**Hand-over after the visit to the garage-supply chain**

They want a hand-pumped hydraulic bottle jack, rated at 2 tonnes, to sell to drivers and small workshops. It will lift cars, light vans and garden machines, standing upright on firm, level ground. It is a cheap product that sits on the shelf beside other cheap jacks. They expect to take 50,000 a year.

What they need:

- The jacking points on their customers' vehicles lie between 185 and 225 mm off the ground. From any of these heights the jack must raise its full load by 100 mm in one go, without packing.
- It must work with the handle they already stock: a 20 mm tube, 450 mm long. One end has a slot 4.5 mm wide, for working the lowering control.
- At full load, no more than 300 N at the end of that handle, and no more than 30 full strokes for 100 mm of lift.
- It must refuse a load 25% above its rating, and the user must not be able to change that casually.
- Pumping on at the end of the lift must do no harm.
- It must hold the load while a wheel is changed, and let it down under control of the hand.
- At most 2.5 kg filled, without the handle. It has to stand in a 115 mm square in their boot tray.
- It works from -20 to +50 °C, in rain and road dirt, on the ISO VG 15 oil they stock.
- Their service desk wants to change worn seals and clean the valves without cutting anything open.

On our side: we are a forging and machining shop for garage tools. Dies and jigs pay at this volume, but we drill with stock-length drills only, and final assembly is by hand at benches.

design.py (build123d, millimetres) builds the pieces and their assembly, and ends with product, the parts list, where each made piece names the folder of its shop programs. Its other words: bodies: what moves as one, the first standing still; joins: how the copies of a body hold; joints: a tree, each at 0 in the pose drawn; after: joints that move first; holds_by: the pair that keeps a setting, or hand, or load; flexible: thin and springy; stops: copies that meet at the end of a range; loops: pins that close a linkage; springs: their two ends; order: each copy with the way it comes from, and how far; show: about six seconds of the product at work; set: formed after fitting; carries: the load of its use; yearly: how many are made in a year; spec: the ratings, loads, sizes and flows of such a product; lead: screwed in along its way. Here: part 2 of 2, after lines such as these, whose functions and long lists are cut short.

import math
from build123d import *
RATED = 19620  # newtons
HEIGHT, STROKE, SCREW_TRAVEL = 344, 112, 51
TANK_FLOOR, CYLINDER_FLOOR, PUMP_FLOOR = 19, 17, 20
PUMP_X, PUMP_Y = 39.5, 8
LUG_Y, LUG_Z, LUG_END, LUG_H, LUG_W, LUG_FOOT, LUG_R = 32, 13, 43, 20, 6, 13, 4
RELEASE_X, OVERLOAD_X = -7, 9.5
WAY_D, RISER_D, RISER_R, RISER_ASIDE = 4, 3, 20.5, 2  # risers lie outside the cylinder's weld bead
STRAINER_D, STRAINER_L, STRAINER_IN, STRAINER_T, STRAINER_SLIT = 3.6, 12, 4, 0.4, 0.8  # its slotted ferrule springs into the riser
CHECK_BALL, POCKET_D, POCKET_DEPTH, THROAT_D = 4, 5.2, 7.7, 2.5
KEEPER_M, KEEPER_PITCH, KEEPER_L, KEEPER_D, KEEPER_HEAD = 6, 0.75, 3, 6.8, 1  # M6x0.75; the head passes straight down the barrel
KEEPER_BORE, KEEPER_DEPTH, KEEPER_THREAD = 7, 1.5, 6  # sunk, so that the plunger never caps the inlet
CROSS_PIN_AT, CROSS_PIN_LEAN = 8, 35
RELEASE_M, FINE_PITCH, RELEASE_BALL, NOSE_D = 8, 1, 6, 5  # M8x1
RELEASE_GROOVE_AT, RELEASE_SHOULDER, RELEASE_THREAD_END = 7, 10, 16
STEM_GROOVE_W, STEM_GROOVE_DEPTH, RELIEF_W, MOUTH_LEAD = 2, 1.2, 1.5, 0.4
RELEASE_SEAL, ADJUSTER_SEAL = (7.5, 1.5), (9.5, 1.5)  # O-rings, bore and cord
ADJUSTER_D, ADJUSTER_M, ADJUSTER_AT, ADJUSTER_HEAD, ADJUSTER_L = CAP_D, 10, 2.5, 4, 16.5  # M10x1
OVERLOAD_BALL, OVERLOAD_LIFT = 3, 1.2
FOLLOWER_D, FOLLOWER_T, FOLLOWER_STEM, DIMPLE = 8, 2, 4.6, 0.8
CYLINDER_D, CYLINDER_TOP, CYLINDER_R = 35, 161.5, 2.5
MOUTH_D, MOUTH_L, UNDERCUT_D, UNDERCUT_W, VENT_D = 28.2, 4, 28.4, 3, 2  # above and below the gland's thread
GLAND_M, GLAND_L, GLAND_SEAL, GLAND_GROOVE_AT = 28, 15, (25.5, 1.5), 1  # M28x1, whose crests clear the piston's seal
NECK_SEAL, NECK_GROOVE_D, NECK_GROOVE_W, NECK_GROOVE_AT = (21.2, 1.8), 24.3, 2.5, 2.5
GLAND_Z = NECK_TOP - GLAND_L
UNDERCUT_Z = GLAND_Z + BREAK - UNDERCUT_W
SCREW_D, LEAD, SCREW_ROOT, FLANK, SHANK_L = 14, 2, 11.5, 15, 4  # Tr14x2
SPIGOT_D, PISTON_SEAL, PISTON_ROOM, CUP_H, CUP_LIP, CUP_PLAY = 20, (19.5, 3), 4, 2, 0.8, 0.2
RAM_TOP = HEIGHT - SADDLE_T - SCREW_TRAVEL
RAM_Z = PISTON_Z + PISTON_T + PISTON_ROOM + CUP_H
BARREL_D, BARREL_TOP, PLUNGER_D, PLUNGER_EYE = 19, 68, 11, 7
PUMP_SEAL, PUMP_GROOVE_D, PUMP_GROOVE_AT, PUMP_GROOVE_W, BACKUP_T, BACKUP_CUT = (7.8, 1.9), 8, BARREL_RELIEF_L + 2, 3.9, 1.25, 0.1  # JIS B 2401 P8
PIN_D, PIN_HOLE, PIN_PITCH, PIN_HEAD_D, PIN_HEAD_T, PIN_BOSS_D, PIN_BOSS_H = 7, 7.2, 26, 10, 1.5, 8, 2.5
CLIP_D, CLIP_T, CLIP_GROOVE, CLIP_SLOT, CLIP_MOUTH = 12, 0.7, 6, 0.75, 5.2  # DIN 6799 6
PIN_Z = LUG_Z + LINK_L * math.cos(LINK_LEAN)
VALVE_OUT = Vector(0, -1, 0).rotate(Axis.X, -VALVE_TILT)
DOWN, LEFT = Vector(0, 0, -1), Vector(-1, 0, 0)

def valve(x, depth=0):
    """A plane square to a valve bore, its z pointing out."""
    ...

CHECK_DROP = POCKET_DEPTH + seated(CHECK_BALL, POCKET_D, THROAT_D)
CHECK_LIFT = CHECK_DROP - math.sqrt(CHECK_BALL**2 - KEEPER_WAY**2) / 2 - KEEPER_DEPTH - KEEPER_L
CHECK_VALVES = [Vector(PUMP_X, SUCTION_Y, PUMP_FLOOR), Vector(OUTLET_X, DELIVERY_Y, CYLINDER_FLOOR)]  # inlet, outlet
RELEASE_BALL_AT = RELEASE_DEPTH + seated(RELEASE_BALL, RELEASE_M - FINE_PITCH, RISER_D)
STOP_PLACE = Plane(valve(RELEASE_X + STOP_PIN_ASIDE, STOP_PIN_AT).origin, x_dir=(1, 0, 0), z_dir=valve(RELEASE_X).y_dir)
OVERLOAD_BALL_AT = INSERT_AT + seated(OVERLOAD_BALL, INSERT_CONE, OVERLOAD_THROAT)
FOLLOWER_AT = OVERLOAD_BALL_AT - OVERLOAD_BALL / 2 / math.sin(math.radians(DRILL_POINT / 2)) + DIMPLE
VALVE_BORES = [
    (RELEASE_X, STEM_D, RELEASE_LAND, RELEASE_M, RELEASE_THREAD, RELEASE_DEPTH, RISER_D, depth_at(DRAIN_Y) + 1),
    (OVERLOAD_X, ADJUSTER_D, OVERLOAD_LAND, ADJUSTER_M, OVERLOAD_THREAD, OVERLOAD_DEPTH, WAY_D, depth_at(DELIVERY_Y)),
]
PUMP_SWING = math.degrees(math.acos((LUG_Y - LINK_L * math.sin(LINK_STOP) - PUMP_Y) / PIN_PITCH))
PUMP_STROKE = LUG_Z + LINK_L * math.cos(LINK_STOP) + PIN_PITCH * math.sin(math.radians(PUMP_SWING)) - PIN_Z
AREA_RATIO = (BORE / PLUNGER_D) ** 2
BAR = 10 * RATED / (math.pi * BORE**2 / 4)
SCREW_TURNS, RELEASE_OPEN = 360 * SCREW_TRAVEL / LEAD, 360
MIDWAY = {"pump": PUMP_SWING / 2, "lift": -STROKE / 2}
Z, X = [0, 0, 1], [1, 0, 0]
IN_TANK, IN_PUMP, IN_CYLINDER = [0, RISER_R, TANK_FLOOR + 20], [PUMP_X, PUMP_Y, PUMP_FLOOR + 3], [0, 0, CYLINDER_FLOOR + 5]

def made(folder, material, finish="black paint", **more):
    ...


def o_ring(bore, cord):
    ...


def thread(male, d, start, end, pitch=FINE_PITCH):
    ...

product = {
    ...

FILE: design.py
    "pieces": {
        "Base": made("base", "structural steel S355",
                     threads=[thread(False, m, valve(x, land).origin, valve(x, end).origin) for x, _, land, m, end, *_ in VALVE_BORES]
                     + [thread(False, KEEPER_M, at + DOWN * KEEPER_DEPTH, at + DOWN * KEEPER_THREAD, KEEPER_PITCH) for at in CHECK_VALVES]),
        "Plug": made("plug", "cold-heading steel C10C"),
        "Cylinder": made("cylinder", "structural steel S355",
                         threads=[thread(False, GLAND_M, [0, 0, CYLINDER_TOP - MOUTH_L - CYLINDER_FLOOR], [0, 0, UNDERCUT_Z + UNDERCUT_W - CYLINDER_FLOOR])]),

        "Shell": made("shell", "mild steel S235"),
        "Filler plug": made("filler_plug", "rubber NBR", "black rubber"),
        "Barrel": made("barrel", "structural steel S355"),
        "Ball keeper": made("keeper", "cold-heading steel C10C", "steel", threads=[thread(True, KEEPER_M, [0, 0, 0], [0, 0, -KEEPER_L], KEEPER_PITCH)]),
        "Release screw": made("release_screw", "steel C45", "blackened steel",
                              threads=[thread(True, RELEASE_M, [0, 0, -RELEASE_SHOULDER - RELIEF_W], [0, 0, -RELEASE_THREAD_END])]),
        "Overload seat": made("overload_seat", "steel C45", "steel"),
        "Throttle": made("throttle", "steel C45", "steel"),
        "Follower": made("follower", "bolt steel 23MnB4", "steel"),
        "Overload spring": made("spring", "spring steel", "steel"),
        "Adjuster": made("adjuster", "free-cutting steel 11SMnPb30", "blackened steel",
                         threads=[thread(True, ADJUSTER_M, [0, 0, -ADJUSTER_HEAD - RELIEF_W], [0, 0, -ADJUSTER_L])]),
        "Tamper cap": made("cap", "TPE", "#e83a28 plastic"),  # soft, so that its barb is squeezed in the bore
        "Ram": made("ram", "steel C45", "polished steel"),
        "Extension screw": made("screw", "bolt steel 23MnB4", "blackened steel"),
        "Piston head": made("piston", "cold-heading steel C10C", "blackened steel"),
        "Cup washer": made("cup_washer", "PA6", "white plastic"),

        "Gland": made("gland", "free-cutting steel 11SMnPb30",
                      threads=[thread(True, GLAND_M, [0, 0, -GLAND_GROOVE_AT - STEM_GROOVE_W], [0, 0, GLAND_Z - CYLINDER_TOP])]),
        "Plunger": made("plunger", "steel C45", "blackened steel"),
        "Socket": made("socket", "structural steel S355"),
        "Link": made("link", "structural steel S355"),
        "Plunger pin": made("plunger_pin", "bolt steel 23MnB4", "blackened steel"),
        "Link pin": made("link_pin", "bolt steel 23MnB4", "blackened steel"),
        "Foot pin": made("foot_pin", "bolt steel 23MnB4", "blackened steel"),
        "Check ball": {"bought": f"BALL {CHECK_BALL}"},
        "Release ball": {"bought": f"BALL {RELEASE_BALL}"},
        "Overload ball": {"bought": f"BALL {OVERLOAD_BALL}"},
        "Cross pin": {"bought": "slotted spring pin ISO 8752 4 x 20, heavy duty, 11.24 kN", "material": "spring steel", "finish": "blackened steel", "grams": 1.172},
        # Its tapered ends are drawn plain
        "Stop pin": {"bought": "slotted spring pin ISO 8752 3 x 20, heavy duty, 6.32 kN", "material": "spring steel", "finish": "blackened steel"},
        "Release O-ring": o_ring(*RELEASE_SEAL),
        "Adjuster O-ring": o_ring(*ADJUSTER_SEAL),
        "Piston O-ring": o_ring(*PISTON_SEAL),
        "Neck O-ring": o_ring(*NECK_SEAL),
        "Gland O-ring": o_ring(*GLAND_SEAL),
        "Plunger O-ring": o_ring(*PUMP_SEAL),
        # Its slanted cut is drawn square
        "Back-up ring": {"bought": f"bias-cut back-up ring JIS B 2407 T2-P8, {PUMP_GROOVE_D} x {PLUNGER_D} x {BACKUP_T}", "material": "PTFE", "finish": "white plastic", "flexible": True},
        "Screw stop ring": {"bought": "round wire snap ring DIN 7993 A12, on a shaft 12, wire 1", "material": "spring steel", "finish": "steel, oiled", "grams": 0.21, "flexible": True},
        "Strainer": {"bought": f"wire gauze thimble strainer {STRAINER_D} x {STRAINER_L}, mesh 0.15, on a slotted spring ferrule {RISER_D} x {STRAINER_IN}", "material": "stainless steel 304", "finish": "steel", "flexible": True},
        "Rivet": {"bought": "semi-tubular rivet 5 x 8, truss head, steel, star-set", "material": "steel", "finish": "blackened steel", "set": True},
        "Pin clip": {"bought": f"DIN6799 {CLIP_GROOVE}", "finish": "blackened steel"},
    },
    "bodies": {
        "frame": ["Base-1"],  # with the adjuster, which the maker turns once on a rig and then caps
        "ram": ["Ram-1", "Piston head-1", "Piston O-ring-1", "Cup washer-1"],
        "screw": ["Extension screw-1", "Screw stop ring-1"],
        "plunger": ["Plunger-1", "Plunger O-ring-1", "Back-up ring-1"],
        "socket": ["Socket-1", "Rivet-1", "Plunger pin-1", "Link pin-1", "Pin clip-1", "Pin clip-2"],  # all three pins are free to turn in their holes
        "link": ["Link-1", "Link-2"],  # two loose strips that their pins keep together
        "release screw": ["Release screw-1", "Cross pin-1", "Release O-ring-1"],
        "release ball": ["Release ball-1"],
        "inlet ball": ["Check ball-1"],
        "outlet ball": ["Check ball-2"],
        "overload ball": ["Overload ball-1", "Follower-1"],  # only the spring holds them together
    },
    "joins": [
        *[[piece, "Base-1", "weld"] for piece in ("Plug-1", "Plug-2", "Cylinder-1", "Barrel-1", "Shell-1")],  # MIG, oil-tight, on pieces that are machined and washed
        ["Shell-1", "Cylinder-1", "weld"],
        ["Filler plug-1", "Shell-1", "snap"],
        *[[piece, "Base-1", "press"] for piece in ("Strainer-1", "Throttle-1", "Overload seat-1", "Stop pin-1", "Tamper cap-1")],
        ["Cross pin-1", "Release screw-1", "press"],
        ["Piston head-1", "Ram-1", "press"],
        ["Rivet-1", "Socket-1", "stake"],
        ["Screw stop ring-1", "Extension screw-1", "snap"],
    ],
    "joints": [
        # Seal friction keeps the bare ram up, and keeps it from turning; a load rests on the oil that the balls shut in
        {"name": "lift", "type": "slide", "on": "frame", "moves": "ram", "at": [0, 0, RAM_Z], "axis": Z, "range": [-STROKE, 0],
         "holds_by": ["Piston O-ring-1", "Cylinder-1"]},
        {"name": "extension", "type": "screw", "on": "ram", "moves": "screw", "at": [0, 0, RAM_TOP], "axis": Z, "pitch": LEAD, "range": [-SCREW_TURNS, 0]},
        {"name": "plunger", "type": "slide", "on": "frame", "moves": "plunger", "at": [PUMP_X, PUMP_Y, BARREL_TOP], "axis": Z},
        {"name": "pump", "type": "hinge", "on": "plunger", "moves": "socket", "at": [PUMP_X, PUMP_Y, PIN_Z], "axis": LEFT, "range": [0, PUMP_SWING], "holds_by": "hand"},
        {"name": "link", "type": "hinge", "on": "frame", "moves": "link", "at": [PUMP_X, LUG_Y, LUG_Z], "axis": X},
        {"name": "release", "type": "screw", "on": "frame", "moves": "release screw", "at": valve(RELEASE_X).origin, "axis": VALVE_OUT, "pitch": FINE_PITCH,
         "range": [0, RELEASE_OPEN], "holds_by": ["Release O-ring-1", "Base-1"]},
        # The balls lie loose in their bores and oil moves them; each seat is coined with its ball at assembly
        {"name": "release ball", "type": "slide", "on": "frame", "moves": "release ball", "at": valve(RELEASE_X, RELEASE_BALL_AT).origin, "axis": VALVE_OUT,
         "range": [0, FINE_PITCH], "after": {"release": RELEASE_OPEN}, "holds_by": "load"},
        *[{"name": name, "type": "slide", "on": "frame", "moves": f"{name} ball", "at": at + DOWN * CHECK_DROP, "axis": Z, "range": [0, CHECK_LIFT], "holds_by": "load"}
          for name, at in zip(("inlet", "outlet"), CHECK_VALVES)],
        {"name": "overload", "type": "slide", "on": "frame", "moves": "overload ball", "at": valve(OVERLOAD_X, OVERLOAD_BALL_AT).origin, "axis": VALVE_OUT, "range": [0, OVERLOAD_LIFT]},
    ],
    "loops": [{"between": ["socket", "link"], "at": [PUMP_X, PUMP_Y + PIN_PITCH, PIN_Z], "axis": X}],
    "stops": [{"joint": joint, "at": at, "between": pair} for joint, at, *pair in [
        ("lift", 0, "Ram-1", "Gland-1"), ("lift", -STROKE, "Piston head-1", "Base-1"),
        ("extension", 0, "Screw stop ring-1", "Ram-1"), ("extension", -SCREW_TURNS, "Extension screw-1", "Ram-1"),
        ("pump", 0, "Plunger-1", "Base-1"), ("pump", PUMP_SWING, "Link-1", "Barrel-1"),
        ("release", 0, "Release screw-1", "Release ball-1"), ("release", RELEASE_OPEN, "Release screw-1", "Stop pin-1"),
        ("release ball", 0, "Release ball-1", "Base-1"), ("release ball", FINE_PITCH, "Release ball-1", "Release screw-1"),
        ("inlet", 0, "Check ball-1", "Base-1"), ("inlet", CHECK_LIFT, "Check ball-1", "Ball keeper-1"),
        ("outlet", 0, "Check ball-2", "Base-1"), ("outlet", CHECK_LIFT, "Check ball-2", "Ball keeper-2"),
        ("overload", 0, "Overload ball-1", "Overload seat-1"), ("overload", OVERLOAD_LIFT, "Follower-1", "Adjuster-1")]],
    "springs": [{"copy": "Overload spring-1", "from": ["frame", valve(OVERLOAD_X, ADJUSTER_AT + ADJUSTER_L).origin],
                 "to": ["overload ball", valve(OVERLOAD_X, FOLLOWER_AT - FOLLOWER_T).origin]}],
    "order": [
        {"put": ["Base-1"]},
        {"put": ["Plug-1", "Plug-2"], "from": X, "travel": 15},
        {"put": ["Barrel-1"], "from": Z, "travel": 20},  # first, while the torch has room all round
        {"put": ["Cylinder-1"], "from": Z, "travel": 60},
        {"put": ["Strainer-1"], "from": Z, "travel": 160},
        {"put": ["Shell-1"], "from": Z, "travel": 160},  # beside the barrel its seam, which holds no pressure, is run in from either side; then the body is flushed
        {"put": ["Check ball-1", "Check ball-2"], "from": Z, "travel": 170},
        {"put": ["Ball keeper-1", "Ball keeper-2"], "from": Z, "travel": 170},  # on a long key, and out again to clean a seat
        {"put": ["Throttle-1"], "from": Z, "travel": 170},
        {"put": ["Overload seat-1"], "from": VALVE_OUT, "travel": 50},
        {"put": ["Release ball-1", "Overload ball-1"], "from": VALVE_OUT, "travel": 50},
        {"group": "release", "steps": [{"put": ["Release screw-1"]}, {"put": ["Release O-ring-1"], "from": -VALVE_OUT, "travel": 25},
                                       {"put": ["Cross pin-1"], "from": valve(RELEASE_X).y_dir.rotate(Axis((0, 0, 0), VALVE_OUT), -CROSS_PIN_LEAN), "travel": 25}]},

        {"put": ["@release"], "from": VALVE_OUT, "travel": 35},
        {"put": ["Stop pin-1"], "from": STOP_PLACE.z_dir, "travel": 25},
        {"put": ["Follower-1"], "from": VALVE_OUT, "travel": 50},
        {"put": ["Overload spring-1"], "from": VALVE_OUT, "travel": 50},
        {"group": "adjuster", "steps": [{"put": ["Adjuster-1"]}, {"put": ["Adjuster O-ring-1"], "from": VALVE_OUT, "travel": 10}]},
        {"put": ["@adjuster"], "from": VALVE_OUT, "travel": 30},
        {"group": "piston", "steps": [{"put": ["Piston head-1"]}, {"put": ["Piston O-ring-1"], "from": Z, "travel": 20}, {"put": ["Cup washer-1"], "from": Z, "travel": 20}]},
        {"group": "ram", "steps": [{"put": ["Ram-1"]}, {"put": ["Extension screw-1"], "from": Z, "travel": 34, "lead": LEAD, "at": [0, 0, RAM_TOP]},
                                   {"put": ["Screw stop ring-1"], "from": DOWN, "travel": 130},  # with a sleeve; spread, it is 13.9 across in the 15 bore
                                   {"put": ["@piston"], "from": DOWN, "travel": 20}]},
        {"put": ["@ram"], "from": Z, "travel": 50},
        {"group": "gland", "steps": [{"put": ["Gland-1"]}, {"put": ["Neck O-ring-1", "Gland O-ring-1"], "from": DOWN, "travel": 15}]},
        {"put": ["@gland"], "from": Z, "travel": 200},
        {"group": "plunger", "steps": [{"put": ["Plunger-1"]}, {"put": ["Back-up ring-1"], "from": DOWN, "travel": 25}, {"put": ["Plunger O-ring-1"], "from": DOWN, "travel": 25}]},
        {"put": ["@plunger"], "from": Z, "travel": 60},
        *[{"put": [piece], "from": [0, 1, 0], "travel": 30} for piece in ("Link-1", "Link-2")],
        {"group": "socket", "steps": [{"put": ["Socket-1"]}, {"put": ["Rivet-1"], "from": LEFT, "travel": 15}]},
        {"put": ["@socket"], "from": Z, "travel": 30},
        {"put": ["Plunger pin-1", "Link pin-1", "Foot pin-1"], "from": X, "travel": 30},
        {"put": ["Pin clip-1", "Pin clip-2", "Pin clip-3"], "from": Z, "travel": 10},
        {"put": ["Filler plug-1"], "from": [0, 1, 0], "travel": 15},  # after 75 ml of ISO VG 15 oil, which is no piece
        {"put": ["Tamper cap-1"], "from": VALVE_OUT, "travel": 15},
    ],
    "show": [
        {"move": {"release": RELEASE_OPEN, "release ball": FINE_PITCH}, "seconds": 0.5},
        {"move": {"lift": -STROKE, "extension": -SCREW_TURNS}, "seconds": 1.2},
        {"move": {"release": 0, "release ball": 0, "extension": 0}, "seconds": 0.9},
        *[move for n in range(1, 7) for move in (
            {"move": {"pump": PUMP_SWING, "inlet": CHECK_LIFT, "outlet": 0}, "seconds": 0.3},
            {"move": {"pump": 0, "inlet": 0, "outlet": CHECK_LIFT, "lift": n * PUMP_STROKE / AREA_RATIO - STROKE}, "seconds": 0.35})],
    ],
    "carries": [{"on": ["Extension screw-1"], "newtons": RATED}],
    "spec": {
        "size": [None, None, HEIGHT],
        "grams": 2150,  # without handle and oil
        "loads": [{"in": "Cylinder-1", "bar": BAR}, {"in": "Barrel-1", "bar": BAR}, {"joint": "pump", "newton_metres": RATED / AREA_RATIO * PIN_PITCH / 1000}],
        "flows": [{"of": "oil", "bar": BAR, "in": start, "out": end, "open": {**MIDWAY, **opened}, "shut": MIDWAY}
                  for start, end, opened in [
                      (IN_TANK, IN_PUMP, {"inlet": CHECK_LIFT}), (IN_PUMP, IN_CYLINDER, {"outlet": CHECK_LIFT}),
                      (IN_CYLINDER, IN_TANK, {"release": RELEASE_OPEN, "release ball": FINE_PITCH}), (IN_PUMP, IN_TANK, {"overload": OVERLOAD_LIFT}),
                      (IN_CYLINDER, IN_TANK, {"lift": 0})]],
    },
}
